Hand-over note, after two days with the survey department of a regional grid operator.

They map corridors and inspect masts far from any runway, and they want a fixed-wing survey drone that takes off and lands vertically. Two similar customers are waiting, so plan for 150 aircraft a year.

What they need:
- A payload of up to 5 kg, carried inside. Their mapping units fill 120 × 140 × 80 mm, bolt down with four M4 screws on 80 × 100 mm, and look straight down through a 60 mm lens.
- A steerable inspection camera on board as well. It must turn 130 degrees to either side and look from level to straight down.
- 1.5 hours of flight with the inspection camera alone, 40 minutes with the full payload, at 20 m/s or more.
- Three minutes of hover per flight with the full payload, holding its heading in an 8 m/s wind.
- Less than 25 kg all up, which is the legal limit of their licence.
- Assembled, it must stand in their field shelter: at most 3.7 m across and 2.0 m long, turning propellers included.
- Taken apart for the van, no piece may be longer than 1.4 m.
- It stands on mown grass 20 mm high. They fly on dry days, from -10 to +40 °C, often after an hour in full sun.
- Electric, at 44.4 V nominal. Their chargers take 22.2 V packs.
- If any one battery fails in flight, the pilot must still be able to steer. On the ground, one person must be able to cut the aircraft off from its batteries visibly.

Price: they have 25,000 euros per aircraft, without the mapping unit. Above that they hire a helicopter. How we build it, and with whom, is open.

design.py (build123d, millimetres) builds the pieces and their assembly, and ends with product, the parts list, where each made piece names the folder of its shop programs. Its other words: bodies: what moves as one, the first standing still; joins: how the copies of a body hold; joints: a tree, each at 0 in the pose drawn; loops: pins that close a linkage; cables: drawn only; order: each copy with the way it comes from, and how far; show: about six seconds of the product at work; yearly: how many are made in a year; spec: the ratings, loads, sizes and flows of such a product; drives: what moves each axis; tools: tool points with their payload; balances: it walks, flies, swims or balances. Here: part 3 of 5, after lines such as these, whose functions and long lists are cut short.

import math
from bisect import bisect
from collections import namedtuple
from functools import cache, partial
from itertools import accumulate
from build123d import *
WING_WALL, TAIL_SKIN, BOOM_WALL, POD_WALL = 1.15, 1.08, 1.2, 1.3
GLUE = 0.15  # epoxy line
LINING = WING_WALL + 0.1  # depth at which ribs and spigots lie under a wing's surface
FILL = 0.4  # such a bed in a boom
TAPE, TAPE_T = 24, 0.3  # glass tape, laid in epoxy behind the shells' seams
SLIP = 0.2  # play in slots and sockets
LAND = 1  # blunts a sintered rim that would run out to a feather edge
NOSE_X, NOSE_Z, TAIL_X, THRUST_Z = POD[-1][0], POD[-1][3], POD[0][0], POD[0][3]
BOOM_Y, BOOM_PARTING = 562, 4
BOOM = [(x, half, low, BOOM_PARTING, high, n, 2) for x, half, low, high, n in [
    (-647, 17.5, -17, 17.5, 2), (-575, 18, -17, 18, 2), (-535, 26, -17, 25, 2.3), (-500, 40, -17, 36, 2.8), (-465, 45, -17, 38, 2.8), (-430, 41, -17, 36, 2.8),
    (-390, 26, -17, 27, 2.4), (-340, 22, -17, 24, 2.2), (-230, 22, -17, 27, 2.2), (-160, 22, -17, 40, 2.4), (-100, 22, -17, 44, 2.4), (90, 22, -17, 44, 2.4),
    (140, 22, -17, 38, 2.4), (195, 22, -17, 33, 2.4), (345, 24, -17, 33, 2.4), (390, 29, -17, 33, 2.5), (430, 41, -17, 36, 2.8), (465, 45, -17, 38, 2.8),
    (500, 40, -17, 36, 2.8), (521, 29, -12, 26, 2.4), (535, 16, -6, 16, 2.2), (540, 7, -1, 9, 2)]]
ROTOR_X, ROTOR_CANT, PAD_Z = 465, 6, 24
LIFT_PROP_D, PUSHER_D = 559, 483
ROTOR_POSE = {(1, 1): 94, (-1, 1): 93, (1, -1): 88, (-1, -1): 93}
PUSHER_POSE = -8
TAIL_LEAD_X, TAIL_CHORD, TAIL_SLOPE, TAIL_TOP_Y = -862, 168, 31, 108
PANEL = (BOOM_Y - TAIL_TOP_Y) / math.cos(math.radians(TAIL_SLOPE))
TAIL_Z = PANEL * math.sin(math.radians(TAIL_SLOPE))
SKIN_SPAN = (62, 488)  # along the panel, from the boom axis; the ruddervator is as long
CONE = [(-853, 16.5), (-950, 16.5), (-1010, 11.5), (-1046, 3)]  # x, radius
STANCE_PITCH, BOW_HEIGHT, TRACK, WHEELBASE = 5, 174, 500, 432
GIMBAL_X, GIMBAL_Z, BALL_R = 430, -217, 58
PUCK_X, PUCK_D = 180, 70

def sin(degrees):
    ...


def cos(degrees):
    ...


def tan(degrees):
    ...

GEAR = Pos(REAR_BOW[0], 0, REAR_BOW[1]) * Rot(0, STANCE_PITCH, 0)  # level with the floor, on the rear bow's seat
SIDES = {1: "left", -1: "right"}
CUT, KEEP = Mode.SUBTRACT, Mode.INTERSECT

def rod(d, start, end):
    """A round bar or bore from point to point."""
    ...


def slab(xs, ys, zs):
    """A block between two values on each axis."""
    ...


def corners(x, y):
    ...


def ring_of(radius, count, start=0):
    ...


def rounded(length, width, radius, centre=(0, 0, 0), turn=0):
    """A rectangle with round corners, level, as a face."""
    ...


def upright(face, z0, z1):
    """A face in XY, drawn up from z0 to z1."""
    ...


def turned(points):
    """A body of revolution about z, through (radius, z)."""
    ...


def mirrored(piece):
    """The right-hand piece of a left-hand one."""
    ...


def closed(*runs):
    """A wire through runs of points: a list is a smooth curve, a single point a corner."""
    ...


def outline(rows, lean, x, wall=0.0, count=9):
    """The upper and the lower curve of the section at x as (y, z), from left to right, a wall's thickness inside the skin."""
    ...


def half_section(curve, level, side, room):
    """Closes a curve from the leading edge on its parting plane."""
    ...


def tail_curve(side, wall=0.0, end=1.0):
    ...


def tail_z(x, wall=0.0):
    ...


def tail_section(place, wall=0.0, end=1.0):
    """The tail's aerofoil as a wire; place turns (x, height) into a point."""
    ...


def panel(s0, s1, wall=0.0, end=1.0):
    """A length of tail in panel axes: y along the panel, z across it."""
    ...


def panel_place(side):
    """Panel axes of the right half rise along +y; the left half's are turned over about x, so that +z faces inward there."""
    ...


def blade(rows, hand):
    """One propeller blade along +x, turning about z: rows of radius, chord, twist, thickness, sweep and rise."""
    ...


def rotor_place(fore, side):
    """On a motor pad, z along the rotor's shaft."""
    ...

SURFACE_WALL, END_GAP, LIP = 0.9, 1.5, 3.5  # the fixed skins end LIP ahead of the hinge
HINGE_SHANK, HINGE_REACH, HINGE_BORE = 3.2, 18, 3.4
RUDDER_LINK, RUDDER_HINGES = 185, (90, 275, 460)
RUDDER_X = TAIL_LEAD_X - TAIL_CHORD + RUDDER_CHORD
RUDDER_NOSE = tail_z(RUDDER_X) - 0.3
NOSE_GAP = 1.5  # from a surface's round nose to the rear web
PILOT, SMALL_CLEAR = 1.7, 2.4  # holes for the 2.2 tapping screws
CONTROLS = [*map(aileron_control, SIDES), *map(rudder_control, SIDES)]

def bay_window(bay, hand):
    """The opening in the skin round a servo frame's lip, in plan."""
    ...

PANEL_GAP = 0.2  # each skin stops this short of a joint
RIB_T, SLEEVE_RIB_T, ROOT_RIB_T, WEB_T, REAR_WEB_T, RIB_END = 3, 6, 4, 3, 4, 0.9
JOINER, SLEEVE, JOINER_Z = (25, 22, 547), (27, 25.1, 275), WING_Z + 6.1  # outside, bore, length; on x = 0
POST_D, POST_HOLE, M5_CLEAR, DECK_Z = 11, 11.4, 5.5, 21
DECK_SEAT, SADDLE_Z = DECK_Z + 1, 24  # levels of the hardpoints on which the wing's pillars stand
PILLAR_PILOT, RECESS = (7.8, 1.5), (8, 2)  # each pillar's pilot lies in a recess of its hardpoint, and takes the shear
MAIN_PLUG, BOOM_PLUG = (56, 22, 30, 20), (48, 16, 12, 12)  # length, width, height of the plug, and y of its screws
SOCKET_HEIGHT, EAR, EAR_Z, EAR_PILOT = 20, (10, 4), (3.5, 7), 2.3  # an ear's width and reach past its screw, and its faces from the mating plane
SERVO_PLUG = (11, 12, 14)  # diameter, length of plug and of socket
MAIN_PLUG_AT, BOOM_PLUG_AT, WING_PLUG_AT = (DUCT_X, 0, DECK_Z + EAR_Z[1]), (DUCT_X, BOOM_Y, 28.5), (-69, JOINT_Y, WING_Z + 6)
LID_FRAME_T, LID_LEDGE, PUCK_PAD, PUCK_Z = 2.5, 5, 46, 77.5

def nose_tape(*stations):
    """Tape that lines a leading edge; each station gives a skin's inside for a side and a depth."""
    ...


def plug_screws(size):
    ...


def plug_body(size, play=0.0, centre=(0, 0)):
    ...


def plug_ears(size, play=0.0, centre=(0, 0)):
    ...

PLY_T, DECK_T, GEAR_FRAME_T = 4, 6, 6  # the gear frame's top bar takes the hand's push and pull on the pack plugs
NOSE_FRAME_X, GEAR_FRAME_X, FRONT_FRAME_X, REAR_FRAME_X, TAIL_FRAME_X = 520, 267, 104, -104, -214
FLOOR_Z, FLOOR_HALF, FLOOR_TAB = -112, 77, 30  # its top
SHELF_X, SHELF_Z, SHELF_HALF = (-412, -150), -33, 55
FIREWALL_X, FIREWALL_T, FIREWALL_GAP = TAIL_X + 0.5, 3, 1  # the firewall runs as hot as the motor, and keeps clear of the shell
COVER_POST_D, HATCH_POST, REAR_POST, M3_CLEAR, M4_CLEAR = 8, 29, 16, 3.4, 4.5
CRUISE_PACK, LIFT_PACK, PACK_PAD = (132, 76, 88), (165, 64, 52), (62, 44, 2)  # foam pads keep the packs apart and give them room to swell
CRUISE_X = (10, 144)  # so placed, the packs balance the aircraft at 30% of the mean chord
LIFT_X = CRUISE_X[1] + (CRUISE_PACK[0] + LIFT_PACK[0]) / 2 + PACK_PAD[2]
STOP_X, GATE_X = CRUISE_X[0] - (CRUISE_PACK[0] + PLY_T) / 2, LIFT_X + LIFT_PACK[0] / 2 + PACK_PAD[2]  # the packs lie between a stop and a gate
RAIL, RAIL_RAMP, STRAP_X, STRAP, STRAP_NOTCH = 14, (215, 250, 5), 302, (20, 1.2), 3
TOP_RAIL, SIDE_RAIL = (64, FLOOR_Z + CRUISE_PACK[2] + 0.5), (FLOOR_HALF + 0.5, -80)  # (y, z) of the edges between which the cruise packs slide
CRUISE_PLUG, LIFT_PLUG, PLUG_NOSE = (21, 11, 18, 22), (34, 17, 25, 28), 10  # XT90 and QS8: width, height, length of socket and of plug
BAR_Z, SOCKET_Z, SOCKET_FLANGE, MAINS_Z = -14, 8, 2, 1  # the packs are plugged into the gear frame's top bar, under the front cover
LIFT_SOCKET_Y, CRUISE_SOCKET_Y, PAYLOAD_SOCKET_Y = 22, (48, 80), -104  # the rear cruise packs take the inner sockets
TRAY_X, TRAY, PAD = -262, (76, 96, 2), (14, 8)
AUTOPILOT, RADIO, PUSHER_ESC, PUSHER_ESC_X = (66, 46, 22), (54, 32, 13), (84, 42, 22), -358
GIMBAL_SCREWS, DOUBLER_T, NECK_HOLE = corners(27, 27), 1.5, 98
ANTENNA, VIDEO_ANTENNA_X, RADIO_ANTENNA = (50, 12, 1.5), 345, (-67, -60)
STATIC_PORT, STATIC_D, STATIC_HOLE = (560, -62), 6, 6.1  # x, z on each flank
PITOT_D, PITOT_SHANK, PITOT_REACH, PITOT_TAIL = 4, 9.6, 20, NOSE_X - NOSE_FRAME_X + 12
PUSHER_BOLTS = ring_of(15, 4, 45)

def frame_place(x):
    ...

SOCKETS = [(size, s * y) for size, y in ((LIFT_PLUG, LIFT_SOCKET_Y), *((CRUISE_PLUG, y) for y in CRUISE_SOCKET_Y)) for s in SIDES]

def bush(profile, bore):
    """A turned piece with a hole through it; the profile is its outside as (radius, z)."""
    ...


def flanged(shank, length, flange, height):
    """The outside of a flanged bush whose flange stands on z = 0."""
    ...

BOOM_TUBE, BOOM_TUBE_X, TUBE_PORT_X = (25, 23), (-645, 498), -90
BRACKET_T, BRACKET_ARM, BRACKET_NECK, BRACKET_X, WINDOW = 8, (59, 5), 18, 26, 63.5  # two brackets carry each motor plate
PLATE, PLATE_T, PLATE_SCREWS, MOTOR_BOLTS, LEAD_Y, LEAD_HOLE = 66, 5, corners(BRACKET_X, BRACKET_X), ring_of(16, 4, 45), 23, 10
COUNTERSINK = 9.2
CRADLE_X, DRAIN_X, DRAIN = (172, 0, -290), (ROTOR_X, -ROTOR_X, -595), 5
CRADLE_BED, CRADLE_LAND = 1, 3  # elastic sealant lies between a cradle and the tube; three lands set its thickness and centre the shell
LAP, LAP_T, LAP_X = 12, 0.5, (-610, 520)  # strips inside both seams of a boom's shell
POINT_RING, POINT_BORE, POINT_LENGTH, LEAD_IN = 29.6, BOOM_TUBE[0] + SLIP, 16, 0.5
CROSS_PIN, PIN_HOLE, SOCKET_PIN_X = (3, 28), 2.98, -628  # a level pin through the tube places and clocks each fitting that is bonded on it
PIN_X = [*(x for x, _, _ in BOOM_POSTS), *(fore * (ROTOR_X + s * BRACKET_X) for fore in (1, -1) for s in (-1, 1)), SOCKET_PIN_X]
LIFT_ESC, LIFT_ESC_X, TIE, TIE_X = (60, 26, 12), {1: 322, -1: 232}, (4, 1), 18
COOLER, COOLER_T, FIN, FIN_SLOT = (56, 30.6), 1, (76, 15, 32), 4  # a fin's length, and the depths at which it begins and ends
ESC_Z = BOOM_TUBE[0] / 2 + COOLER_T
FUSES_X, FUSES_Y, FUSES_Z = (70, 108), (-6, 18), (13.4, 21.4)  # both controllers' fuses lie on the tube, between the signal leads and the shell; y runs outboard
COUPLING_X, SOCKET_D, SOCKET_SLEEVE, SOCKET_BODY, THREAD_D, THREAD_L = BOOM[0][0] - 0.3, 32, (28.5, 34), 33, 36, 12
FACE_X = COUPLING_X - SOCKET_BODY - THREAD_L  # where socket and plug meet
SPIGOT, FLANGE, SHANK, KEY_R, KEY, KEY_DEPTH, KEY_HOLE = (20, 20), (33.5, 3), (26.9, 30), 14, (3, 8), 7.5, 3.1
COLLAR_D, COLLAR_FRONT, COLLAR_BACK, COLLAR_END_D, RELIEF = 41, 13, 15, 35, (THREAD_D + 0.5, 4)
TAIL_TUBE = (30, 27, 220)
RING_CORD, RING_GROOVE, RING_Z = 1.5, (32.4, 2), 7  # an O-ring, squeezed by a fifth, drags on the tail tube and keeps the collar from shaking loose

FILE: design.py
def make_boom_cradle():
    below = outline(BOOM, (0, 0, 0), CRADLE_X[1], BOOM_WALL + GLUE, 6)[1]
    with BuildPart() as cradle:
        with BuildSketch():
            add(Face(closed(below)))
            with Locations((0, below[6][1] + FILL)):
                Rectangle(60, BOOM_PARTING - LAP / 2 - SLIP - below[6][1] - FILL, align=(Align.CENTER, Align.MIN), mode=KEEP)
            Circle(BOOM_TUBE[0] / 2 + CRADLE_BED, mode=CUT)
            with PolarLocations((BOOM_TUBE[0] + CRADLE_BED) / 2, 3, 210, 180):
                Rectangle(2 * CRADLE_BED, CRADLE_LAND)
            Circle(BOOM_TUBE[0] / 2 + 0.1, mode=CUT)
        extrude(amount=PLY_T / 2, both=True)
    return cradle.part


def make_plug_saddle():
    """Sits on the boom tube and carries the boom's plug by its ears."""
    ears, floor = BOOM_PLUG_AT[2] - EAR_Z[1], BOOM_PLUG_AT[2] - BOOM_PLUG[2] - SLIP
    with BuildPart() as saddle:
        add([upright(rounded(BOOM_PLUG[0] - 16, BOOM_PLUG[1], 3), 8, floor), upright(plug_ears(BOOM_PLUG), floor - 2.3, ears)])
        add(upright(plug_body(BOOM_PLUG, SLIP), floor, ears), mode=CUT)
        Cylinder((BOOM_TUBE[0] + SLIP) / 2, BOOM_PLUG[0], rotation=(0, 90, 0), mode=CUT)
        add([rod(EAR_PILOT, (x, y, 0), (x, y, ears)) for x, y in plug_screws(BOOM_PLUG)], mode=CUT)
    return saddle.part


def hardpoint_outline():
    with BuildSketch() as section:
        Circle(POINT_RING / 2)
        Rectangle(POST_D, SADDLE_Z, align=(Align.CENTER, Align.MIN))
        fillet([v for v in section.vertices() if 10 < v.Y < 20], 3.5)
    return section.sketch


def tube_fitting(section, length, cant=0):
    """A ring that is bonded on the boom tube and pinned through it; z lies along the tube."""
    with BuildPart() as ring:
        extrude(section, amount=length / 2, both=True)
        Hole(POINT_BORE / 2)
        chamfer([e for e in ring.edges().filter_by(GeomType.CIRCLE) if abs(e.radius - POINT_BORE / 2) < 0.01], LEAD_IN)
        add(Rot(0, 0, cant) * rod(PIN_HOLE, (-20, 0, 0), (20, 0, 0)), mode=CUT)
    return ring.part


def make_boom_hardpoint():
    """Its post, along y, is tapped M5 and has a recess for a pillar's pilot."""
    r, depth = RECESS[0] / 2, RECESS[1]
    with BuildPart() as point:
        add(tube_fitting(hardpoint_outline(), POINT_LENGTH))
        add(rod(5, (0, 0, 0), (0, 30, 0)), mode=CUT)
        add(Pos(0, SADDLE_Z) * Rot(90, 0, 0) * turned([(0, 0), (r + 0.3, 0), (r, 0.3), (r, depth), (0, depth + 0.6 * r)]), mode=CUT)
    return point.part


def bracket_outline():
    with BuildSketch() as section:
        Circle(POINT_RING / 2)
        Rectangle(BRACKET_NECK, PAD_Z, align=(Align.CENTER, Align.MIN))
        with Locations((0, PAD_Z)):
            Rectangle(*BRACKET_ARM, align=(Align.CENTER, Align.MAX))
        fillet([v for v in section.vertices() if abs(abs(v.X) - BRACKET_NECK / 2) < 0.01], 3.5)
    return section.sketch


def make_motor_bracket():
    """Its arm lies in the pad's window and is tapped M3; its pin sets the rotor's cant."""
    with BuildPart() as bracket:
        add(tube_fitting(bracket_outline(), BRACKET_T, ROTOR_CANT))
        add([rod(3, (s * BRACKET_X, PAD_Z, 0), (s * BRACKET_X, PAD_Z - BRACKET_ARM[1], 0)) for s in SIDES], mode=CUT)
    return bracket.part


def cooler_side(root):
    """A side of the cooler, flat, from y = 0 at its bend outward; root is the bend's width."""
    with BuildSketch() as side:
        Rectangle(COOLER[0], root + FIN[1], align=(Align.CENTER, Align.MIN))
        with Locations((0, root + sum(FIN[1:]) / 2 - 2 * COOLER_T)):
            RectangleRounded(FIN[0], FIN[2] - FIN[1], 4)
    return side.sketch


def tie_windows(y0, y1):
    return [Pos(s * TIE_X, (y0 + y1) / 2) * Face.make_rect(TIE[0] + 1, y1 - y0) for s in (1, -1)]


COOLER_BEND, TIE_WINDOW = COOLER[1] / 2 - 2 * COOLER_T, (1.3, 2)  # a bend begins here; a tie's window reaches so far into the top and down the side


def make_cooler():
    """Its top is z = 0."""
    with BuildPart() as cooler:
        add(slab((-COOLER[0] / 2, COOLER[0] / 2), (-COOLER_BEND, COOLER_BEND), (-COOLER_T, 0)))
        for turn in (Rot(0, 0, 0), Rot(0, 0, 180)):
            root = Pos(0, COOLER_BEND, -COOLER_T / 2) * Rot(90, 0, 0) * Face.make_rect(COOLER[0], COOLER_T)
            add(turn * Solid.revolve(root, 90, Axis((0, COOLER_BEND, -2 * COOLER_T), (-1, 0, 0))))
            add(turn * Pos(0, COOLER[1] / 2, -2 * COOLER_T) * Rot(-90, 0, 0) * upright(cooler_side(0).face(), -COOLER_T, 0))
            add([turn * upright(face, -2 * COOLER_T - TIE_WINDOW[1], 0) for face in tie_windows(COOLER_BEND - TIE_WINDOW[0], COOLER[1])], mode=CUT)
    return cooler.part


def make_motor_plate():
    with BuildPart() as plate:
        with BuildSketch():
            RectangleRounded(PLATE, PLATE, 7)
            Circle(7, mode=CUT)
            with Locations(*PLATE_SCREWS):
                Circle(M3_CLEAR / 2, mode=CUT)
            with Locations((0, LEAD_Y), (0, -LEAD_Y), (LEAD_Y + 1, 0), (-LEAD_Y - 1, 0)):
                Circle(LEAD_HOLE / 2, mode=CUT)
        extrude(amount=PLATE_T)
        with Locations(Rot(180, 0, 0)), Locations(*MOTOR_BOLTS):
            CounterSinkHole(M4_CLEAR / 2, COUNTERSINK / 2, PLATE_T + 1, 90)
    return plate.part


def coupling_place(side):
    """On the face where socket and plug meet, z pointing aft and x up."""
    return Plane(origin=(FACE_X, side * BOOM_Y, 0), x_dir=(0, 0, 1), z_dir=(-1, 0, 0)).location


def socket_profiles():
    """Outside and inside as (radius, z), from the front end aft."""
    body, front = -SOCKET_BODY - THREAD_L, -SOCKET_BODY - THREAD_L - SOCKET_SLEEVE[1]
    sleeve, bore, floor = SOCKET_SLEEVE[0] / 2, POINT_BORE / 2, FACE_X - BOOM_TUBE_X[0] + 0.5
    outside = [(sleeve - 0.4, front), (sleeve, front + 0.4), (sleeve, body), (SOCKET_D / 2, body), (SOCKET_D / 2, -THREAD_L - 2), (THREAD_D / 2, -THREAD_L), (THREAD_D / 2, -1), (THREAD_D / 2 - 1, 0)]
    inside = [(bore + 0.4, front), (bore, front + 0.4), (bore, floor), (11, floor), (11, -SPIGOT[1] - 12), (SERVO_PLUG[0] / 2 + 0.1, -SPIGOT[1] - 12),
              (SERVO_PLUG[0] / 2 + 0.1, -SPIGOT[1] - 0.5), (SPIGOT[0] / 2, -SPIGOT[1] - 0.5), (SPIGOT[0] / 2, -0.5), (SPIGOT[0] / 2 + 0.5, 0)]
    return outside, inside


def make_coupling_socket():
    outside, inside = socket_profiles()
    with BuildPart() as socket:
        add(turned(outside + inside[::-1]))
        add(rod(KEY[0] - 0.02, (KEY_R, 0, 1), (KEY_R, 0, -KEY_DEPTH)), mode=CUT)
        add(rod(PIN_HOLE, (0, -20, FACE_X - SOCKET_PIN_X), (0, 20, FACE_X - SOCKET_PIN_X)), mode=CUT)
    return socket.part


def plug_profiles():
    spigot, end = SPIGOT[0] / 2 - 0.03, FLANGE[1] + SHANK[1]
    outside = [(spigot - 0.8, -SPIGOT[1]), (spigot, 0.8 - SPIGOT[1]), (spigot, 0), (FLANGE[0] / 2, 0), (FLANGE[0] / 2, FLANGE[1]), (SHANK[0] / 2, FLANGE[1]), (SHANK[0] / 2, end - 0.6), (SHANK[0] / 2 - 0.6, end)]
    return outside, [(SERVO_PLUG[0] / 2 + 0.1, -SPIGOT[1]), (SERVO_PLUG[0] / 2 + 0.1, 8), (11.5, 8), (11.5, end)]


def make_coupling_plug():
    outside, inside = plug_profiles()
    with BuildPart() as plug:
        add(turned(outside + inside[::-1]))
        add(Pos(KEY_R, 0) * turned([(0, 0), (KEY_HOLE / 2, 0), (KEY_HOLE / 2, FLANGE[1]), (0, FLANGE[1] + 0.3 * KEY_HOLE)]), mode=CUT)
    return plug.part


def collar_profiles():
    throat, fore, aft = TAIL_TUBE[0] / 2 + 0.2, RING_Z - RING_GROOVE[1] / 2, RING_Z + RING_GROOVE[1] / 2
    outside = [(COLLAR_D / 2 - 0.8, -COLLAR_FRONT), (COLLAR_D / 2, 0.8 - COLLAR_FRONT), (COLLAR_D / 2, 7), (COLLAR_END_D / 2, COLLAR_BACK)]
    inside = [(THREAD_D / 2 + 0.5, -COLLAR_FRONT), (THREAD_D / 2, 0.5 - COLLAR_FRONT), (THREAD_D / 2, FLANGE[1] - RELIEF[1]), (RELIEF[0] / 2, FLANGE[1] - RELIEF[1]), (RELIEF[0] / 2, FLANGE[1]),
              (throat, FLANGE[1]), (throat, fore), (RING_GROOVE[0] / 2, fore), (RING_GROOVE[0] / 2, aft), (throat, aft), (throat, COLLAR_BACK)]
    return outside, inside


def make_coupling_collar():
    outside, inside = collar_profiles()
    with BuildPart() as collar:
        add(turned(outside + inside[::-1]))
    return collar.part


# ---------------------------------------------------------------- tail

TAIL_WALL, TAIL_SPIGOT, CORNER_R = 1.0, 10, 40
TAIL_SPAR, TAIL_SPAR_X, TAIL_SPAR_SPAN = (10, 8), TAIL_LEAD_X - 36, (24, SKIN_SPAN[1] + 22)
TAIL_WEB_X = RUDDER_X + RUDDER_NOSE + NOSE_GAP + REAR_WEB_T / 2
TAIL_RIBS, TAIL_LEAD_HOLE_X = (240, 365), -940
TAIL_SEAM_Y, TAIL_SCREW_X, TAIL_TONGUE, TAIL_SCREW_TOP, TAIL_JOINER = 10, -946, (30, 7), 10.5, (8, 80)
tail_u = lambda x: (TAIL_LEAD_X - x) / TAIL_CHORD
TAIL_BAY_U = tail_u(TAIL_WEB_X + REAR_WEB_T / 2 + 0.05)


def tail_half(side, wall=0.0):
    """A skin's outside, which stops at the ruddervator's lip, or the room in it."""
    past = bool(wall)
    curve = [(x, SKIN_SPAN[0] + PANEL_GAP - past, z) for x, z in tail_curve(side, wall, tail_u(RUDDER_X + LIP - past))]
    return Solid.extrude(Face(half_section(curve, 0, side, wall)), (0, SKIN_SPAN[1] - SKIN_SPAN[0] - 2 * PANEL_GAP + 2 * past, 0))


def tail_window():
    return bay_window(panel_place(-1).inverse() * CONTROLS[3].frame * CONTROLS[3].bay, 1)


def make_tail_outer_skin():
    with BuildPart() as skin:
        add(tail_half(1))
        add(tail_half(1, TAIL_SKIN), mode=CUT)
    return skin.part


@cache
def make_right_tail_inner_skin():
    with BuildPart() as skin:
        add(tail_half(-1))
        add(tail_half(-1, TAIL_SKIN), mode=CUT)
        add(upright(tail_window(), -20, 0), mode=CUT)
    return skin.part


def make_left_tail_inner_skin():
    return mirrored(make_right_tail_inner_skin())


def make_tail_rib():
    with BuildPart() as part:
        with BuildSketch():
            add(Face(tail_section(lambda x, z: (x, z), LINING, TAIL_BAY_U)))
            with Locations((TAIL_SPAR_X, 0)):
                Circle(TAIL_SPAR[0] / 2 + 0.1, mode=CUT)
            with Locations((TAIL_SPAR_X - 38, 0)):
                SlotOverall(46, 7, mode=CUT)
            with Locations((TAIL_LEAD_X - TAPE / 2 - 2, 0)):  # room for the seam's tape
                Rectangle(40, 40, align=(Align.MIN, Align.CENTER), mode=CUT)
        extrude(amount=RIB_T / 2, both=True)
    return part.part


def make_tail_tape():
    curve = lambda s, side, wall: [(x, s, z) for x, z in tail_curve(side, wall)]
    return nose_tape(partial(curve, SKIN_SPAN[0] + TAIL_SPIGOT + 1), partial(curve, SKIN_SPAN[1] - TAIL_SPIGOT - 1))


def make_tail_web():
    with BuildPart() as part:
        with BuildSketch():
            with Locations((sum(SKIN_SPAN) / 2, 0)):
                Rectangle(SKIN_SPAN[1] - SKIN_SPAN[0] - SLIP, 2 * tail_z(TAIL_WEB_X - REAR_WEB_T / 2, LINING))
            with Locations(*[(s, 0) for s in RUDDER_HINGES]):
                Circle(HINGE_BORE / 2, mode=CUT)
        extrude(amount=REAR_WEB_T / 2, both=True)
    return part.part


def tail_spigot(root, way):
    """The spigot that is bonded into the skins' end, and its bore."""
    stations = [TAIL_LEAD_X - TAIL_CHORD * (0.05 + (TAIL_BAY_U - 0.062) * k / 10) for k in range(11)]
    top, under = ([(x, root - way * 3, s * tail_z(x, LINING + 1.45)) for x in stations[::s]] for s in (1, -1))
    return panel(*sorted((root - way, root + way * TAIL_SPIGOT)), LINING, TAIL_BAY_U), Solid.extrude(Face(closed(top, under)), (0, way * (TAIL_SPIGOT + 4), 0))


def spar_block(s0, s1):
    return slab((TAIL_SPAR_X - 6.5, TAIL_SPAR_X + 6.5), (s0, s1), (-20, 20))

def make_tail_cone():
    """The pod at the foot of a tail panel, in panel axes: it is bonded on the tail tube and carries the panel's stub."""
    lathe = lambda points: Rot(0, 90, 0) * Solid.revolve(Face(closed(*points)), 360, Axis.Z)
    (x0, r0), (x1, _), *taper = CONE
    bore, stub = TAIL_TUBE[0] / 2 + 0.1, SKIN_SPAN[0]
    spigot, throat = tail_spigot(stub, 1)
    with BuildPart() as cone:
        add(lathe([(0, 0, x0), (r0, 0, x0), [(r0, 0, x1), (r0 - 1.2, 0, x1 - 30), *[(r, 0, x) for x, r in taper]], (0, 0, taper[-1][0])]))
        add([panel(0, stub), spigot])
        add([panel(r0 + 1.5, stub - 1.5, TAIL_WALL, 0.92), throat], mode=CUT)
        add(spar_block(r0, stub + TAIL_SPIGOT) & panel(0, stub + TAIL_SPIGOT, LINING + 0.3))
        add(spar_block(r0, stub - 1) & panel(0, stub, TAIL_WALL / 2))
        add(lathe([(0, 0, x0 + 1), (bore, 0, x0 + 1), (bore, 0, x1), (bore - 1.4, 0, x1 - 30), (taper[0][1] - 1.4, 0, taper[0][0]), (0, 0, taper[0][0] - 16)]), mode=CUT)
        add(rod(TAIL_SPAR[0] + SLIP, (TAIL_SPAR_X, TAIL_SPAR_SPAN[0] - 0.1, 0), (TAIL_SPAR_X, 99, 0)), mode=CUT)
        add(rod(10, (TAIL_LEAD_HOLE_X, 0, 0), (TAIL_LEAD_HOLE_X, 25, 0)), mode=CUT)
    return cone.part


def tail_elbow(start, seam, wall=0.0, end=1.0):
    """The right half's top, from start along the panel, round the corner and across to y = seam."""
    lead_in = CORNER_R * tan(TAIL_SLOPE / 2)
    slope = panel_place(-1) * panel(start, PANEL - lead_in, wall, end)
    root = panel_place(-1) * Face(tail_section(lambda x, z: (x, PANEL - lead_in, z), wall, end))
    corner = Solid.revolve(root, TAIL_SLOPE, Axis((0, lead_in - TAIL_TOP_Y, TAIL_Z - CORNER_R), (-1, 0, 0)))
    return slope.fuse(corner, Pos(0, 0, TAIL_Z) * panel(lead_in - TAIL_TOP_Y, seam, wall, end))


def tail_top(seam):
    """A tail half's top, on the right of the seam, with the blocks for spar, joiner and screw."""
    place, level = panel_place(-1), Pos(0, 0, TAIL_Z)
    spigot, throat = tail_spigot(SKIN_SPAN[1], -1)
    blocks = [place * spar_block(SKIN_SPAN[1] - 20, TAIL_SPAR_SPAN[1] + 2), level * spar_block(-TAIL_JOINER[1] / 2 - 2, seam + 1),
              level * slab((TAIL_SCREW_X - TAIL_TONGUE[0] / 2 - 2, TAIL_SCREW_X + TAIL_TONGUE[0] / 2 + 2), (min(-TAIL_SEAM_Y - 2, seam - 4), seam + 1), (-20, 20))]
    with BuildPart() as top:
        add([tail_elbow(SKIN_SPAN[1], seam), place * spigot])
        add(tail_elbow(SKIN_SPAN[1] + 1.5, seam - 1.5, TAIL_WALL, 0.92).cut(*blocks), mode=CUT)
        add((place * throat).cut(blocks[0]), mode=CUT)
        add(place * rod(TAIL_SPAR[0] + SLIP, (TAIL_SPAR_X, 400, 0), (TAIL_SPAR_X, TAIL_SPAR_SPAN[1] + 0.1, 0)), mode=CUT)
        add(level * rod(TAIL_JOINER[0] + SLIP, (TAIL_SPAR_X, -TAIL_JOINER[1] / 2 - 0.1, 0), (TAIL_SPAR_X, 20, 0)), mode=CUT)
    return top.part


def tail_tongue(play):
    return Pos(TAIL_SCREW_X, 0, TAIL_Z) * slab((-TAIL_TONGUE[0] / 2 - play, TAIL_TONGUE[0] / 2 + play), (-TAIL_SEAM_Y + 1 - play, TAIL_SEAM_Y + 1), (-TAIL_TONGUE[1] / 2 - play, TAIL_TONGUE[1] / 2))


def make_right_tail_top():
    with BuildPart() as top:
        add(tail_top(TAIL_SEAM_Y - 0.05))
        add(rod(POST_D - 2, (TAIL_SCREW_X, 0, TAIL_Z), (TAIL_SCREW_X, 0, TAIL_Z + TAIL_SCREW_TOP)))
        add([tail_tongue(SLIP), rod(4.5, (TAIL_SCREW_X, 0, TAIL_Z - 6.5), (TAIL_SCREW_X, 0, TAIL_Z + 20))], mode=CUT)
    return top.part


def make_left_tail_top():
    with BuildPart() as top:
        add([mirrored(tail_top(-TAIL_SEAM_Y - 0.05)), tail_tongue(0)])
        add(rod(5, (TAIL_SCREW_X, 0, TAIL_Z - 9), (TAIL_SCREW_X, 0, TAIL_Z + 9)), mode=CUT)  # for an M4 insert
    return top.part


# ---------------------------------------------------------------- gimbal, about the ball's centre

GIMBAL = Pos(GIMBAL_X, 0, GIMBAL_Z)
NECK_D, NECK_Z, YOKE_DECK, YOKE_Y, SHELL = 92, 39.5, (63, 66), (29, 34), 1.5
DRUM_R, DRUM_Y, HUB_Y, HUB_D, HUB_FLAT = BALL_R - 0.5, 28.2, 22, 12, 4.5
CHEEK_SCREWS, CHEEK_SEAT = [(s * 39 * cos(a), 39 * sin(a)) for s in (1, -1) for a in (48, 0, -45)], 36
BALL_SCREWS, BALL_SEAT = corners(19, 40), -3
TILT_MOTOR, TILT_EARS = (38, 15), ring_of(23.5, 3, 30)
PAN_MOTOR, PAN_BOLTS, PAN_BORE = (42, 21), ring_of(13, 3), 12
BASE_T, DAMPER = 2, (12, 12)
BASE_Z = YOKE_DECK[1] + PAN_MOTOR[1]
TILT_BEARING, BEARING_Y, BEARING_SEAT = (12, 21, 5), -30, 21.03  # 6801, bonded in its seat
CAMERA_X, CAMERA, LENS, GLASS = (-38, 22), (40, 44), (34, 48), (44, 50, 2)  # lens: diameter, front; glass: diameter, seat, thickness
LEAD_Z = 59.8
# A stop pin on each axis keeps a hand from winding up the leads while the motors are off. It meets its lug, or its groove's end, OVERRUN past the controller's range.
PAN_RANGE, TILT_RANGE, OVERRUN, STOP_PIN = 150, 90, 10, (3, 8)
PAN_STOP_R, PAN_LUG = 40, (4, 18)  # the pin hangs from the base, aft; the lug stands on the yoke's deck, ahead
TILT_STOP_R, TILT_GROOVE = 20, (4, 2.7)  # the pin stands in the yoke's right arm, above the axis; width and depth of its groove in the drum


def yoke_neck(wall=0.0):
    return rod(NECK_D - 2 * wall, (0, 0, 20), (0, 0, YOKE_DECK[0] - SLIP - wall if wall else YOKE_DECK[1]))


def yoke_body(wall=0.0):
    return Solid.make_sphere(BALL_R - wall, angle1=-90).fuse(yoke_neck(wall))


def sideways(d, x, z, y0, y1):
    return rod(d, (x, y0, z), (x, y1, z))


def make_gimbal_yoke():
    inner, outer = YOKE_Y
    rim = math.sqrt(BALL_R**2 - (inner + LAND) ** 2)  # each arm ends in a land beside the drum
    lug = 180 - PAN_RANGE - OVERRUN - math.degrees(math.asin(STOP_PIN[0] / 2 / PAN_STOP_R))  # to either side
    with BuildPart() as yoke:
        Sphere(BALL_R)
        add(sideways(2 * rim, 0, 0, -70, 70), mode=KEEP)
        add(yoke_neck())
        add([slab((-70, 70), (s * outer, s * 70), (-70, YOKE_DECK[0])) for s in SIDES] + [slab((-70, 70), (-inner, inner), (-70, NECK_Z))], mode=CUT)
        add(rod(NECK_D - 4, (0, 0, 0), (0, 0, YOKE_DECK[0])) & slab((-70, 70), (-inner, inner), (0, 70)), mode=CUT)
        add(sideways(TILT_BEARING[1] + 5, 0, 0, -outer, BEARING_Y - TILT_BEARING[2]))
        add([sideways(BEARING_SEAT, 0, 0, BEARING_Y, -40), sideways(18, 0, 0, -40, 40)], mode=CUT)
        add([sideways(PILOT, x, z, -40, 40) for x, z in CHEEK_SCREWS] + [sideways(PILOT, x, z, 0, 40) for x, z in TILT_EARS], mode=CUT)
        add([sideways(d, x, z, -40, 40) for x, z, d in ((0, 36, 18), (-25, -13, 13), (25, -13, 13), (0, -37, 12))], mode=CUT)
        add(sideways(8, 0, LEAD_Z - 1.5, -40, 40) & slab((-9, 9), (-50, 50), (0, YOKE_DECK[0])), mode=CUT)
        add([rod(M3_CLEAR, (x, y, 60), (x, y, 70)) for x, y in PAN_BOLTS] + [rod(15, (0, 0, 60), (0, 0, 70))], mode=CUT)
        add(sideways(STOP_PIN[0] + 0.1, 0, TILT_STOP_R, -40, 0), mode=CUT)
        with BuildSketch(Plane.XZ.rotated((0, 0, -lug))), Locations((PAN_STOP_R, YOKE_DECK[1])):
            Rectangle(*PAN_LUG, align=(Align.CENTER, Align.MIN))
        revolve(axis=Axis.Z, revolution_arc=2 * lug)
    return yoke.part


def make_gimbal_cheek():
    with BuildPart() as cheek:
        add(yoke_body() & slab((-70, 70), (YOKE_Y[1], 70), (-70, YOKE_DECK[0] - SLIP)))
        add(yoke_body(SHELL).cut(*[sideways(7.5, x, z, 0, 70) for x, z in CHEEK_SCREWS]), mode=CUT)
        for x, z in CHEEK_SCREWS:
            add([sideways(SMALL_CLEAR, x, z, 0, 70), sideways(4.8, x, z, CHEEK_SEAT, 70)], mode=CUT)
    return cheek.part


def tilt_groove(wall=0.0):
    """The arc in the drum's right side in which the stop pin runs, or the ridge that backs it with a wall."""
    reach = TILT_RANGE + OVERRUN
    with BuildPart() as groove:
        with BuildSketch(Plane.XZ.offset(DRUM_Y)):
            SlotArc(Edge.make_circle(TILT_STOP_R, start_angle=-reach, end_angle=reach), TILT_GROOVE[0] + 2 * wall, rotation=90)
        extrude(amount=-TILT_GROOVE[1] - wall)
    return groove.part


def ball_half(way, fittings):
    """Half of the tilting drum; fittings stay solid inside it."""
    bosses = [rod(7.5, (-70, y, z), (70, y, z)) for y, z in BALL_SCREWS] + [sideways(20, 0, 0, s * HUB_Y, s * 40) for s in SIDES]
    room = Solid.make_sphere(DRUM_R - SHELL, angle1=-90, plane=Plane.XZ) & slab((-70, 70), (2 - DRUM_Y, DRUM_Y - 2), (-70, 70))
    with BuildPart() as half:
        add(Solid.make_sphere(DRUM_R, angle1=-90, plane=Plane.XZ) & slab((0, way * 70), (-DRUM_Y, DRUM_Y), (-70, 70)))
        add(room.cut(*bosses, *fittings, tilt_groove(SHELL)), mode=CUT)
        add(tilt_groove(), mode=CUT)
        add([sideways(HUB_D + 0.1, 0, 0, 0, -40), sideways(HUB_D + 0.1, 0, 0, 0, 40) & slab((-9, HUB_FLAT + 0.05), (0, 40), (-9, 9))], mode=CUT)
    return half.part


def make_ball_front():
    with BuildPart() as front:
        add(ball_half(1, [rod(LENS[0] + 4, (LENS[1] - 8, 0, 0), (70, 0, 0)), rod(GLASS[0] + 4, (LENS[1] - 0.5, 0, 0), (70, 0, 0))]))
        add([rod(LENS[0] + SLIP, (0, 0, 0), (LENS[1] + 0.1, 0, 0)), rod(LENS[0] - 2, (0, 0, 0), (70, 0, 0)), rod(GLASS[0] + SLIP, (GLASS[1], 0, 0), (70, 0, 0))], mode=CUT)
        add([rod(PILOT, (-1, y, z), (9, y, z)) for y, z in BALL_SCREWS], mode=CUT)
    return front.part


def make_ball_back():
    box = lambda xs, grow: slab(xs, (-CAMERA[0] / 2 - grow, CAMERA[0] / 2 + grow), (-CAMERA[1] / 2 - grow, CAMERA[1] / 2 + grow))
    with BuildPart() as back:
        add(ball_half(-1, [box((-70, CAMERA_X[0] + 10), 1.6) - box((-80, 0), -1.5)]))
        add(box((CAMERA_X[0] - 0.1, 0), 0.1), mode=CUT)
        for y, z in BALL_SCREWS:
            add([rod(SMALL_CLEAR, (1, y, z), (-70, y, z)), rod(4.8, (BALL_SEAT, y, z), (-70, y, z))], mode=CUT)
    return back.part


AXLE_LENGTH, AXLE_FLANGE, AXLE_BORE = -BEARING_Y + TILT_BEARING[2] - HUB_Y, (14.5, 1.5), 8


def make_tilt_axle():
    return bush(flanged(HUB_D, AXLE_LENGTH, *AXLE_FLANGE), AXLE_BORE)


def make_gimbal_base():
    with BuildPart() as base:
        with BuildSketch():
            Circle(NECK_D / 2)
            Circle(LEAD_HOLE / 2, mode=CUT)
            with Locations(*PAN_BOLTS, *GIMBAL_SCREWS):
                Circle(M3_CLEAR / 2, mode=CUT)
            with PolarLocations(32, 3, -90, 270):
                Circle(9, mode=CUT)
            with Locations((-PAN_STOP_R, 0)):
                Circle(PIN_HOLE / 2, mode=CUT)
        extrude(amount=BASE_T)
    return base.part


# ---------------------------------------------------------------- propellers and their clamps

# Blade rows: radius, chord, twist, thickness, sweep, rise
LIFT_BLADE = [(9, 20, 0, 5.5, 0, 0), (30, 27, 11, 5.5, 0, 0), (60, 45, 21, 5, -2, 1), (95, 54, 17, 4.5, -3, 2), (150, 48, 12, 3.6, -2, 3), (210, 36, 9, 2.8, -1, 4.5),
              (255, 25, 7.5, 2, -2, 5.5), (LIFT_PROP_D / 2, 12, 7, 1.2, -6, 6)]
PUSHER_BLADE = [(10, 24, 0, 12, 0, 0), (40, 28, 30, 11, 0, 0), (80, 36, 27, 7, 0, 0), (130, 38, 18, 5, 0, 0), (190, 31, 13, 3.5, 0, 0), (228, 22, 11, 2.5, -1, 0), (PUSHER_D / 2, 11, 10, 1.5, -3, 0)]
LIFT_HUB, HUB_BOLTS, PROP_CAP = (34, 8), [(0, 9), (0, -9)], (27, 2)
PUSHER_HUB, PUSHER_SHAFT, PUSHER_WASHER = (38, 16), 8, (30, 3)
Motor = namedtuple("Motor", "d height stack slots poles bolts shaft bearing hub")
LIFT_MOTOR = Motor(66, 25, (8, 18), 24, 28, MOTOR_BOLTS, 6, (15, 5), (26, 28))  # hub: diameter and level of the propeller's seat
PUSHER_MOTOR = Motor(68, 40, (9, 31), 24, 28, PUSHER_BOLTS, 8, (16, 5), (30, 56))
PUSHER = Plane(origin=(FIREWALL_X, 0, THRUST_Z), x_dir=(0, 1, 0), z_dir=(-1, 0, 0)).location  # on the firewall, z pointing aft


def propeller(rows, hand, hub, bore, bolts=()):
    one = blade(rows, hand)
    with BuildPart() as prop:
        Cylinder(hub[0] / 2, hub[1])
        add([one, Rot(0, 0, 180) * one])
        Hole(bore / 2)
        for spot in bolts:
            with Locations(spot):
                Hole(1.6)
    return prop.part


def make_propeller_cap():
    with BuildPart() as part:
        with BuildSketch():
            Circle(PROP_CAP[0] / 2)
            Circle(3, mode=CUT)
            with Locations(*HUB_BOLTS):
                Circle(M3_CLEAR / 2, mode=CUT)
        extrude(amount=PROP_CAP[1])
    return part.part


WASHER_PROFILE, WASHER_BORE = [(9, PUSHER_WASHER[1]), (PUSHER_WASHER[0] / 2, 1), (PUSHER_WASHER[0] / 2, 0)], 8.4


def make_pusher_washer():
    return bush(WASHER_PROFILE, WASHER_BORE)


# ---------------------------------------------------------------- bought units


def motor_stator(m):
    """Base, bearing tube and the slotted lamination stack of an outrunner."""
    r, tube = m.d / 2 - 3.5, m.bearing[0] / 2 + 2
    with BuildPart() as stator:
        with BuildSketch():
            Circle(m.d / 2 - 2)
            with PolarLocations(LEAD_Y, 4):
                Circle(5, mode=CUT)
        extrude(amount=5.5)
        add(rod(2 * tube, (0, 0, 0), (0, 0, m.height - 4)))
        with BuildSketch(Plane.XY.offset(m.stack[0])):
            with PolarLocations(r - 5, m.slots):
                Rectangle(10, 60 / m.slots)
            Circle(r - 0.2, mode=KEEP)
            Circle(r - 9)
            Circle(r - 11, mode=CUT)
            with PolarLocations((tube + r - 10) / 2, 4, 45):
                Rectangle(r - 8 - tube, 3)
        extrude(amount=m.stack[1] - m.stack[0])
        add([rod(m.bearing[0], (0, 0, -1), (0, 0, m.height)), *(rod(4, (x, y, -1), (x, y, 5.5)) for x, y in m.bolts)], mode=CUT)
    return stator.part


def motor_winding(m):
    r, tooth = m.d / 2 - 3.5, 60 / m.slots
    with BuildPart() as winding:
        with BuildSketch(Plane.XY.offset(m.stack[0] - 2)):
            with PolarLocations(r - 4.8, m.slots):
                Rectangle(7.4, tooth * 1.9)
        extrude(amount=m.stack[1] - m.stack[0] + 4)
        with BuildSketch(Plane.XY.offset(m.stack[0])):
            with PolarLocations(r - 4.8, m.slots):
                Rectangle(9, tooth)
        extrude(amount=m.stack[1] - m.stack[0], mode=CUT)
        add(turned([(r - 9.5, m.stack[1] + 0.4), (r - 7.5, m.stack[1] + 0.4), (r - 7.5, m.stack[1] + 1.6), (r - 9.5, m.stack[1] + 1.6)]))
    return winding.part


def motor_bell(m, bolts=(), stud=0):
    """The bell with its magnets, hub and shaft."""
    r, (hub, seat) = m.d / 2, m.hub
    cone = min(seat - m.height - 2, 9)
    with BuildPart() as bell:
        add(turned([(r - 1.4, 6.2), (r, 6.2), (r, m.height - 3), (r - 3, m.height), (hub / 2, m.height + cone), (hub / 2, seat), (0, seat), (0, 0.3), (m.shaft / 2 - 0.02, 0.3),
                    (m.shaft / 2 - 0.02, m.height - 3.8), (hub / 2, m.height - 3.5), (hub / 2 + 2, m.height + cone - 3.5), (r - 3.5, m.height - 2.5), (r - 1.4, m.height - 4)]))
        with BuildSketch(Plane.XY.offset(m.stack[0])):
            with PolarLocations(r - 2.1, m.poles):
                Rectangle(1.8 + 6 / m.poles, 130 / m.poles)
            Circle(r - 0.5, mode=KEEP)
        extrude(amount=m.stack[1] - m.stack[0])
        add([rod(9, (x, y, m.height - 3.9), (x, y, seat)) for x, y in ring_of(r - 10.5, 8, 22.5)], mode=CUT)
        add(rod(m.shaft, (0, 0, seat), (0, 0, seat + (stud or 4))))
        for x, y in bolts:
            add(rod(3, (x, y, m.height - 4), (x, y, seat)), mode=CUT)
    return bell.part


def tube(outside, bore, length):
    with BuildPart() as part:
        with BuildSketch():
            Circle(outside / 2)
            if bore:
                Circle(bore / 2, mode=CUT)
        extrude(amount=length)
    return part.part


def make_sleeve():
    with BuildPart() as part:
        add(tube(*SLEEVE))
        add(rod(SLEEVE[0], (0, 0, SLEEVE[2] - 1.5), (0, 0, SLEEVE[2])))
    return part.part


def make_boom_tube():
    with BuildPart() as part:
        add(tube(*BOOM_TUBE, BOOM_TUBE_X[1] - BOOM_TUBE_X[0]))
        with BuildSketch(Plane.YZ), Locations((0, TUBE_PORT_X - BOOM_TUBE_X[0])):  # port for the tail servo's lead
            SlotOverall(22, 7, rotation=90)
        extrude(amount=-20, mode=CUT)
        add([rod(CROSS_PIN[0] + 0.02, (0, -20, x - BOOM_TUBE_X[0]), (0, 20, x - BOOM_TUBE_X[0])) for x in PIN_X], mode=CUT)
    return part.part


def box_unit(size, radius=2.0, fins=0):
    """A cased unit standing on z = 0; fins are grooves along its top."""
    with BuildPart() as unit:
        with BuildSketch():
            RectangleRounded(*size[:2], radius)
        extrude(amount=size[2])
        if fins:
            with Locations((0, 0, size[2])), GridLocations(0, size[1] / (fins + 1), 1, fins):
                Box(size[0] - 12, size[1] / (fins + 1) / 2, 5, mode=CUT)
    return unit.part


def plug_block(size, xs, wall=0.0):
    """A length of a pack's plug or socket, which mate on x = 0; its plus pole lies toward -y."""
    return slab(xs, (wall - size[0] / 2, size[0] / 2 - wall), (wall - size[1] / 2, size[1] / 2 - wall))


def make_pack(size, outlet, way):
    """Its leads leave the outlet on its top, forward or aft."""
    x, width, height = outlet
    with BuildPart() as pack:
        add([box_unit(size, 5), slab((x, x - way * 16), (-width / 2, width / 2), (size[2], size[2] + height))])
    return pack.part


def make_pack_plug(size):
    with BuildPart() as plug:
        add([plug_block(size, (0, size[3])), plug_block(size, (-PLUG_NOSE, 0), 1.48)])
    return plug.part


def make_pack_socket(size):
    with BuildPart() as socket:
        add([plug_block(size, (-size[2], 0)), plug_block(size, (-SOCKET_FLANGE, 0), -2)])
        add(plug_block(size, (-PLUG_NOSE, 0), 1.5), mode=CUT)
    return socket.part


def power_connector(size, way, height):
    """The body of a power plug (way -1) or socket (way 1), with its two ears."""
    with BuildPart() as body:
        add([upright(plug_body(size), *sorted((max(way, 0) * 0.1, way * height))), upright(plug_ears(size), *sorted(way * z for z in EAR_Z))])
        add([rod(3.1, (x, y, -9), (x, y, 9)) for x, y in plug_screws(size)], mode=CUT)
    return body.part


def plug_key(size, play):
    """The nose's outline: one corner is cut off, so that it mates one way only."""
    corner = Pos(size[0] / 2, size[1] / 2) * Rot(0, 0, 45) * Face.make_rect(12 - 2 * play, 30)
    return (rounded(size[0] - 4.6 + 2 * play, size[1] - 4.6 + 2 * play, 2 + play) - corner).face()


def make_power_plug(size):
    """Its nose has a lead-in, and more play than the pillars' pilots, which so take all the shear."""
    with BuildPart() as plug:
        add([power_connector(size, -1, size[2]), upright(plug_key(size, 0), 0, 7)])
        chamfer(plug.edges().group_by(Axis.Z)[-1], 1.2)
    return plug.part


def make_power_socket(size):
    with BuildPart() as socket:
        add(power_connector(size, 1, SOCKET_HEIGHT))
        add(upright(plug_key(size, 0.4), 0, 7.3), mode=CUT)
    return socket.part


def make_plug(size):
    """A round, keyed plug: its body lies below z = 0 and its nose stands up."""
    with BuildPart() as plug:
        add([rod(size[0], (0, 0, -size[1]), (0, 0, 0)), rod(size[0] - 3.2, (0, 0, 0), (0, 0, 7))])
        add(slab((size[0] / 2 - 2.6, 20), (-20, 20), (0, 8)), mode=CUT)
    return plug.part


def make_socket(size):
    with BuildPart() as socket:
        add(rod(size[0], (0, 0, 0.1), (0, 0, size[2])))
        add(rod(size[0] - 3, (0, 0, 0), (0, 0, 7.3)) - slab((size[0] / 2 - 2.5, 20), (-20, 20), (-1, 8)), mode=CUT)
    return socket.part


def loop(points, width, thickness):
    """A strap or tie round a convex outline in (y, z)."""
    with BuildPart() as strap:
        with BuildSketch(Plane.YZ):
            add(points)
            offset(amount=thickness)
            add(points, mode=CUT)
        extrude(amount=width / 2, both=True)
    return strap.part


def make_pack_strap():
    edge = FLOOR_HALF - STRAP_NOTCH
    shape = [(edge, -PLY_T), (edge, 0), (LIFT_PACK[1] + PACK_PAD[2] / 2, LIFT_PACK[2])]
    return loop(Face(closed(*shape, *[(-y, z) for y, z in shape[::-1]])), *STRAP)


def make_cable_tie():
    r, half, top = BOOM_TUBE[0] / 2, LIFT_ESC[1] / 2, ESC_Z + LIFT_ESC[2]
    flanks = Wire.make_polygon([(r, 0), (half, ESC_Z), (half, top), (-half, top), (-half, ESC_Z), (-r, 0)], close=False)
    return loop(Face(Wire([*flanks.edges(), Edge.make_three_point_arc((-r, 0), (0, -r), (r, 0))])), *TIE)


def make_fuse_pair():
    """Two fuses potted side by side, with a foot on the boom tube; y runs outboard."""
    half = (FUSES_X[1] - FUSES_X[0]) / 2
    with BuildPart() as pair:
        add([slab((-half, half), FUSES_Y, FUSES_Z), slab((-half, half), (FUSES_Y[0], 8), (10, FUSES_Z[0] + 1))])
        Cylinder((BOOM_TUBE[0] + SLIP) / 2, 2 * half + 2, rotation=(0, 90, 0), mode=CUT)
    return pair.part


def make_shelf_tie():
    half, low = PUSHER_ESC[1] / 2, -PLY_T - PUSHER_ESC[2]
    return loop(Face(closed((half, low), (half, 0), (-half, 0), (-half, low))), *TIE)


def make_puck():
    r = PUCK_D / 2
    with BuildPart() as puck:
        add(turned([(0, 0), (PUCK_PAD / 2 - 1, 0), (PUCK_PAD / 2 + 1, 3), (r, 4), (r, 13), (0, 13)]))
        fillet(puck.edges().sort_by(Axis.Z)[-1], 5)
        add(rod(9, (-20, 0, 12), (-20, 0, 13.6)))  # safety switch
    return puck.part


def make_pitot():
    with BuildPart() as probe:
        add(turned([(1, -PITOT_TAIL), (PITOT_D / 2, -PITOT_TAIL), (PITOT_D / 2, -14), (PITOT_SHANK / 2, -14), (PITOT_SHANK / 2, SLIP), (7.5, SLIP), (6, 2.5), (PITOT_D / 2, 5), (PITOT_D / 2, PITOT_REACH - 2), (1.2, PITOT_REACH), (1, PITOT_REACH)]))
    return probe.part


STATIC_NIPPLE = 10


def make_static_port():
    """Its face lies flush in the skin, on z = 0."""
    flange = -POD_WALL - 0.25
    return bush([(STATIC_D / 2, 0), (STATIC_D / 2, flange), (4.5, flange), (4.5, flange - 1), (1.5, flange - 1), (1.5, -STATIC_NIPPLE)], 1)


def make_camera():
    with BuildPart() as camera:
        add([slab(CAMERA_X, (-CAMERA[0] / 2, CAMERA[0] / 2), (-CAMERA[1] / 2, CAMERA[1] / 2)), rod(LENS[0], (0, 0, 0), (LENS[1], 0, 0))])
        add(rod(LENS[0] - 6, (LENS[1] - 3, 0, 0), (LENS[1], 0, 0)), mode=CUT)
    return camera.part


def make_pan_rotor():
    r = PAN_MOTOR[0] / 2
    with BuildPart() as rotor:
        add(turned([(PAN_BORE / 2, 0), (r, 0), (r, 14), (r - 3, 14), (r - 3, 5.5), (PAN_BORE / 2 + 1.5, 5.5), (PAN_BORE / 2 + 1.5, PAN_MOTOR[1] - 0.5), (PAN_BORE / 2, PAN_MOTOR[1] - 0.5)]))
        add([rod(3, (x, y, 0), (x, y, 5.5)) for x, y in PAN_BOLTS], mode=CUT)
    return rotor.part


def make_pan_stator():
    r, top = PAN_MOTOR[0] / 2, PAN_MOTOR[1]
    with BuildPart() as stator:
        add(turned([(PAN_BORE / 2 + 1.55, 5.7), (r - 3.3, 5.7), (r - 3.3, 14.3), (r, 14.3), (r, top), (PAN_BORE / 2 + 1.55, top)]))
        add([rod(3, (x, y, top), (x, y, top - 6)) for x, y in PAN_BOLTS], mode=CUT)
    return stator.part


def make_tilt_stator():
    """z points outward from the yoke's wall."""
    r, top = TILT_MOTOR[0] / 2, TILT_MOTOR[1]
    with BuildPart() as stator:
        with BuildSketch():
            Circle(r)
            with PolarLocations(r, 3, 30):
                SlotOverall(15, 6)
            with Locations(*TILT_EARS):
                Circle(SMALL_CLEAR / 2, mode=CUT)
        extrude(amount=2)
        add(rod(2 * r, (0, 0, 0), (0, 0, top)))
        add(rod(2 * r - 9, (0, 0, 0), (0, 0, top - 3)), mode=CUT)
    return stator.part


def make_tilt_rotor():
    reach = YOKE_Y[1] - HUB_Y
    with BuildPart() as rotor:
        add([rod(TILT_MOTOR[0] - 9.1, (0, 0, 0.3), (0, 0, TILT_MOTOR[1] - 3.1)), rod(HUB_D, (0, 0, 1), (0, 0, -reach))])
        add(slab((-HUB_FLAT, -9), (-9, 9), (-reach, -4)), mode=CUT)
    return rotor.part


def make_cable_bush():
    return bush(flanged(LEAD_HOLE - 0.1, 7, LEAD_HOLE + 2.5, 0.8), LEAD_HOLE - 1.1)


def make_damper():
    with BuildPart() as damper:
        add(turned([(0, 0), (DAMPER[0] / 2, 0), (DAMPER[0] / 2, 2), (4, DAMPER[1] / 2), (DAMPER[0] / 2, DAMPER[1] - 2), (DAMPER[0] / 2, DAMPER[1]), (0, DAMPER[1])]))
        add([rod(3, (0, 0, 0), (0, 0, 5)), rod(3, (0, 0, DAMPER[1]), (0, 0, DAMPER[1] - 5))], mode=CUT)
    return damper.part


# Screws: the origin is under the head, or on top of a countersunk one, and the shank points to -z.
HEADS = {"button": lambda d: [(0.95 * d, 0), (0.95 * d, 0.08 * d), (0.8 * d, 0.3 * d), (0.42 * d, 0.55 * d), (0, 0.55 * d)],
         "cap": lambda d: [(0.75 * d + 0.5, 0), (0.75 * d + 0.5, d), (0, d)],
         "pan": lambda d: [(0.95 * d, 0), (0.95 * d, 0.45 * d), (0.62 * d, 0.82 * d), (0, 0.82 * d)]}


def make_screw(head, d, length):
    """ISO 7380 button, ISO 4762 cap, ISO 10642 countersunk or a pan-head tapping screw."""
    tip = [(0, -length), (0.2, -length), (d / 2, 0.8 * d - length)] if head == "pan" else [(0, -length), (0.38 * d, -length), (d / 2, 0.12 * d - length)]
    top = [(d / 2, -0.62 * d), (1.12 * d, 0), (0, 0)] if head == "countersunk" else [(d / 2, 0), *HEADS[head](d)]
    with BuildPart() as screw:
        add(turned(tip + top))
        with BuildSketch(Plane.XY.offset(top[-1][1])):
            if head == "pan":
                Rectangle(d, 0.5), Rectangle(0.5, d)
            else:
                RegularPolygon((0.4 if head == "cap" else 0.31) * d, 6, major_radius=False)
        extrude(amount=-0.4 * d, mode=CUT)
    return screw.part


def make_thumb_screw(d, length):
    """Run in by hand, and tightened with a hexagon key."""
    head, height, key = 2 * d + 1, 2 * d - 1, {3: 2.5, 4: 3, 5: 4}[d]
    with BuildPart() as screw:
        add(turned([(0, -length), (0.38 * d, -length), (d / 2, 0.12 * d - length), (d / 2, 0), (head / 2, 0), (head / 2, height - 0.6), (head / 2 - 0.6, height), (0, height)]))
        add([rod(d / 4, (x, y, 2), (x, y, height)) for x, y in ring_of(head / 2, 10, 18)], mode=CUT)
        with BuildSketch(Plane.XY.offset(height)):
            RegularPolygon(key / 2, 6, major_radius=False)
        extrude(amount=-0.7 * d, mode=CUT)
    return screw.part


def make_lock_nut():
    with BuildPart() as nut:
        with BuildSketch():
            RegularPolygon(6.5, 6, major_radius=False)
        extrude(amount=6.8)
        add(turned([(0, 6.8), (6.1, 6.8), (5.2, 9.2), (0, 9.2)]))
        Hole(PUSHER_SHAFT / 2)
    return nut.part


def make_collar_ring():
    with BuildPart() as ring:
        Torus((TAIL_TUBE[0] + RING_CORD) / 2, RING_CORD / 2)
    return ring.part


def make_insert(d):
    return bush([((d + 1) / 2, -6), ((d + 1) / 2, 0)], d)


# ---------------------------------------------------------------- places, in aircraft axes; of a pair, the left one comes first

OVER = Rot(180, 0, 0)
ROTORS = [(fore, side) for side in SIDES for fore in (1, -1)]
PADS = [rotor_place(*r) for r in ROTORS]
MOTORS = [pad * Pos(0, 0, PLATE_T) for pad in PADS]
BELLS = [motor * Rot(0, 0, ROTOR_POSE[r]) for motor, r in zip(MOTORS, ROTORS)]
PROP_SEAT, PUSHER_SEAT = LIFT_MOTOR.hub[1], PUSHER_MOTOR.hub[1]
PUSHER_BELL = PUSHER * Rot(0, 0, PUSHER_POSE)
BOWS = [GEAR * Pos(x, 0, 0) for x in (0, WHEELBASE)]
BAYS = [c.frame * c.bay for c in CONTROLS]
HANDED = [Rot(90 - 90 * c.hand, 0, 0) for c in CONTROLS]  # a servo and its cover are turned over in a right-hand frame
COUPLINGS = [coupling_place(s) for s in SIDES]
PANELS = [panel_place(s) for s in SIDES]
TAIL_SKINS = [Pos(0, s * BOOM_Y, 0) * Rot(-s * TAIL_SLOPE, 0, 0) for s in SIDES]
TILT_DRIVE = GIMBAL * Plane(origin=(0, YOKE_Y[1], 0), x_dir=(-1, 0, 0), z_dir=(0, 1, 0)).location
TILT_SEAT = GIMBAL * Pos(0, BEARING_Y, 0) * Rot(90, 0, 0)
PAN_DRIVE, GIMBAL_BASE = GIMBAL * Pos(0, 0, YOKE_DECK[1]), GIMBAL * Pos(0, 0, BASE_Z)
CHEEKS = [GIMBAL, GIMBAL * Rot(0, 0, 180)]
STOP_PINS = [GIMBAL_BASE * Pos(-PAN_STOP_R, 0, BASE_T) * OVER, GIMBAL * Pos(0, -YOKE_Y[1], TILT_STOP_R) * Rot(-90, 0, 0)]
TRAY_Z = SHELF_Z + PAD[1]
CRUISE_PACKS = [Pos(x, s * (CRUISE_PACK[1] + PACK_PAD[2]) / 2, FLOOR_Z) for x in CRUISE_X for s in SIDES]
LIFT_PACKS = [Pos(LIFT_X, s * (LIFT_PACK[1] + PACK_PAD[2]) / 2, FLOOR_Z) for s in SIDES]
PACK_PADS = [*(Pos(x + s * 33, PACK_PAD[2] / 2, FLOOR_Z + size[2] / 2) * Rot(90, 0, 0) for x, size in zip((*CRUISE_X, LIFT_X), (CRUISE_PACK, CRUISE_PACK, LIFT_PACK)) for s in SIDES),
             *(frame_place(CRUISE_X[0] + CRUISE_PACK[0] / 2) * Pos(pack.position.Y, FLOOR_Z + CRUISE_PACK[2] / 2) for pack in CRUISE_PACKS[:2]),
             *(frame_place(x) * Pos(pack.position.Y, FLOOR_Z + LIFT_PACK[2] / 2) for x in (CRUISE_X[1] + CRUISE_PACK[0] / 2, GATE_X - PACK_PAD[2]) for pack in LIFT_PACKS)]
PACK_SOCKETS = [Pos(GEAR_FRAME_X + GEAR_FRAME_T / 2 + SOCKET_FLANGE, y, SOCKET_Z) * Rot(math.copysign(90, -y), 0, 0) for _, y in SOCKETS]  # plus is uppermost on the left, minus on the right
LIFT_PLUGS, CRUISE_PLUGS = PACK_SOCKETS[:2], PACK_SOCKETS[2:]
RAILS = [*(Pos(0, s * TOP_RAIL[0], TOP_RAIL[1]) * Rot(90, 0, 0) for s in SIDES), *(Pos(0, s * SIDE_RAIL[0], SIDE_RAIL[1]) * Rot(90 - 90 * s, 0, 0) for s in SIDES)]
PAYLOAD_SOCKET = Pos(GEAR_FRAME_X + GEAR_FRAME_T / 2 + SOCKET_FLANGE, PAYLOAD_SOCKET_Y, SOCKET_Z) * Rot(0, -90, 0)
ANTENNAS = [Pos(VIDEO_ANTENNA_X, 0, FLOOR_Z - PLY_T) * OVER, Pos(TAIL_FRAME_X - PLY_T / 2, *RADIO_ANTENNA) * Rot(0, -90, 0)]
BRACKETS = [pad * Pos(fore * s * BRACKET_X, 0, -PAD_Z) * Rot(0, 0, 90 - 90 * side) * Plane.YZ.location for pad, (fore, side) in zip(PADS, ROTORS) for s in (-1, 1)]
FORWARD = Rot(0, 90, 0)  # turns z to +x
STUD = 30
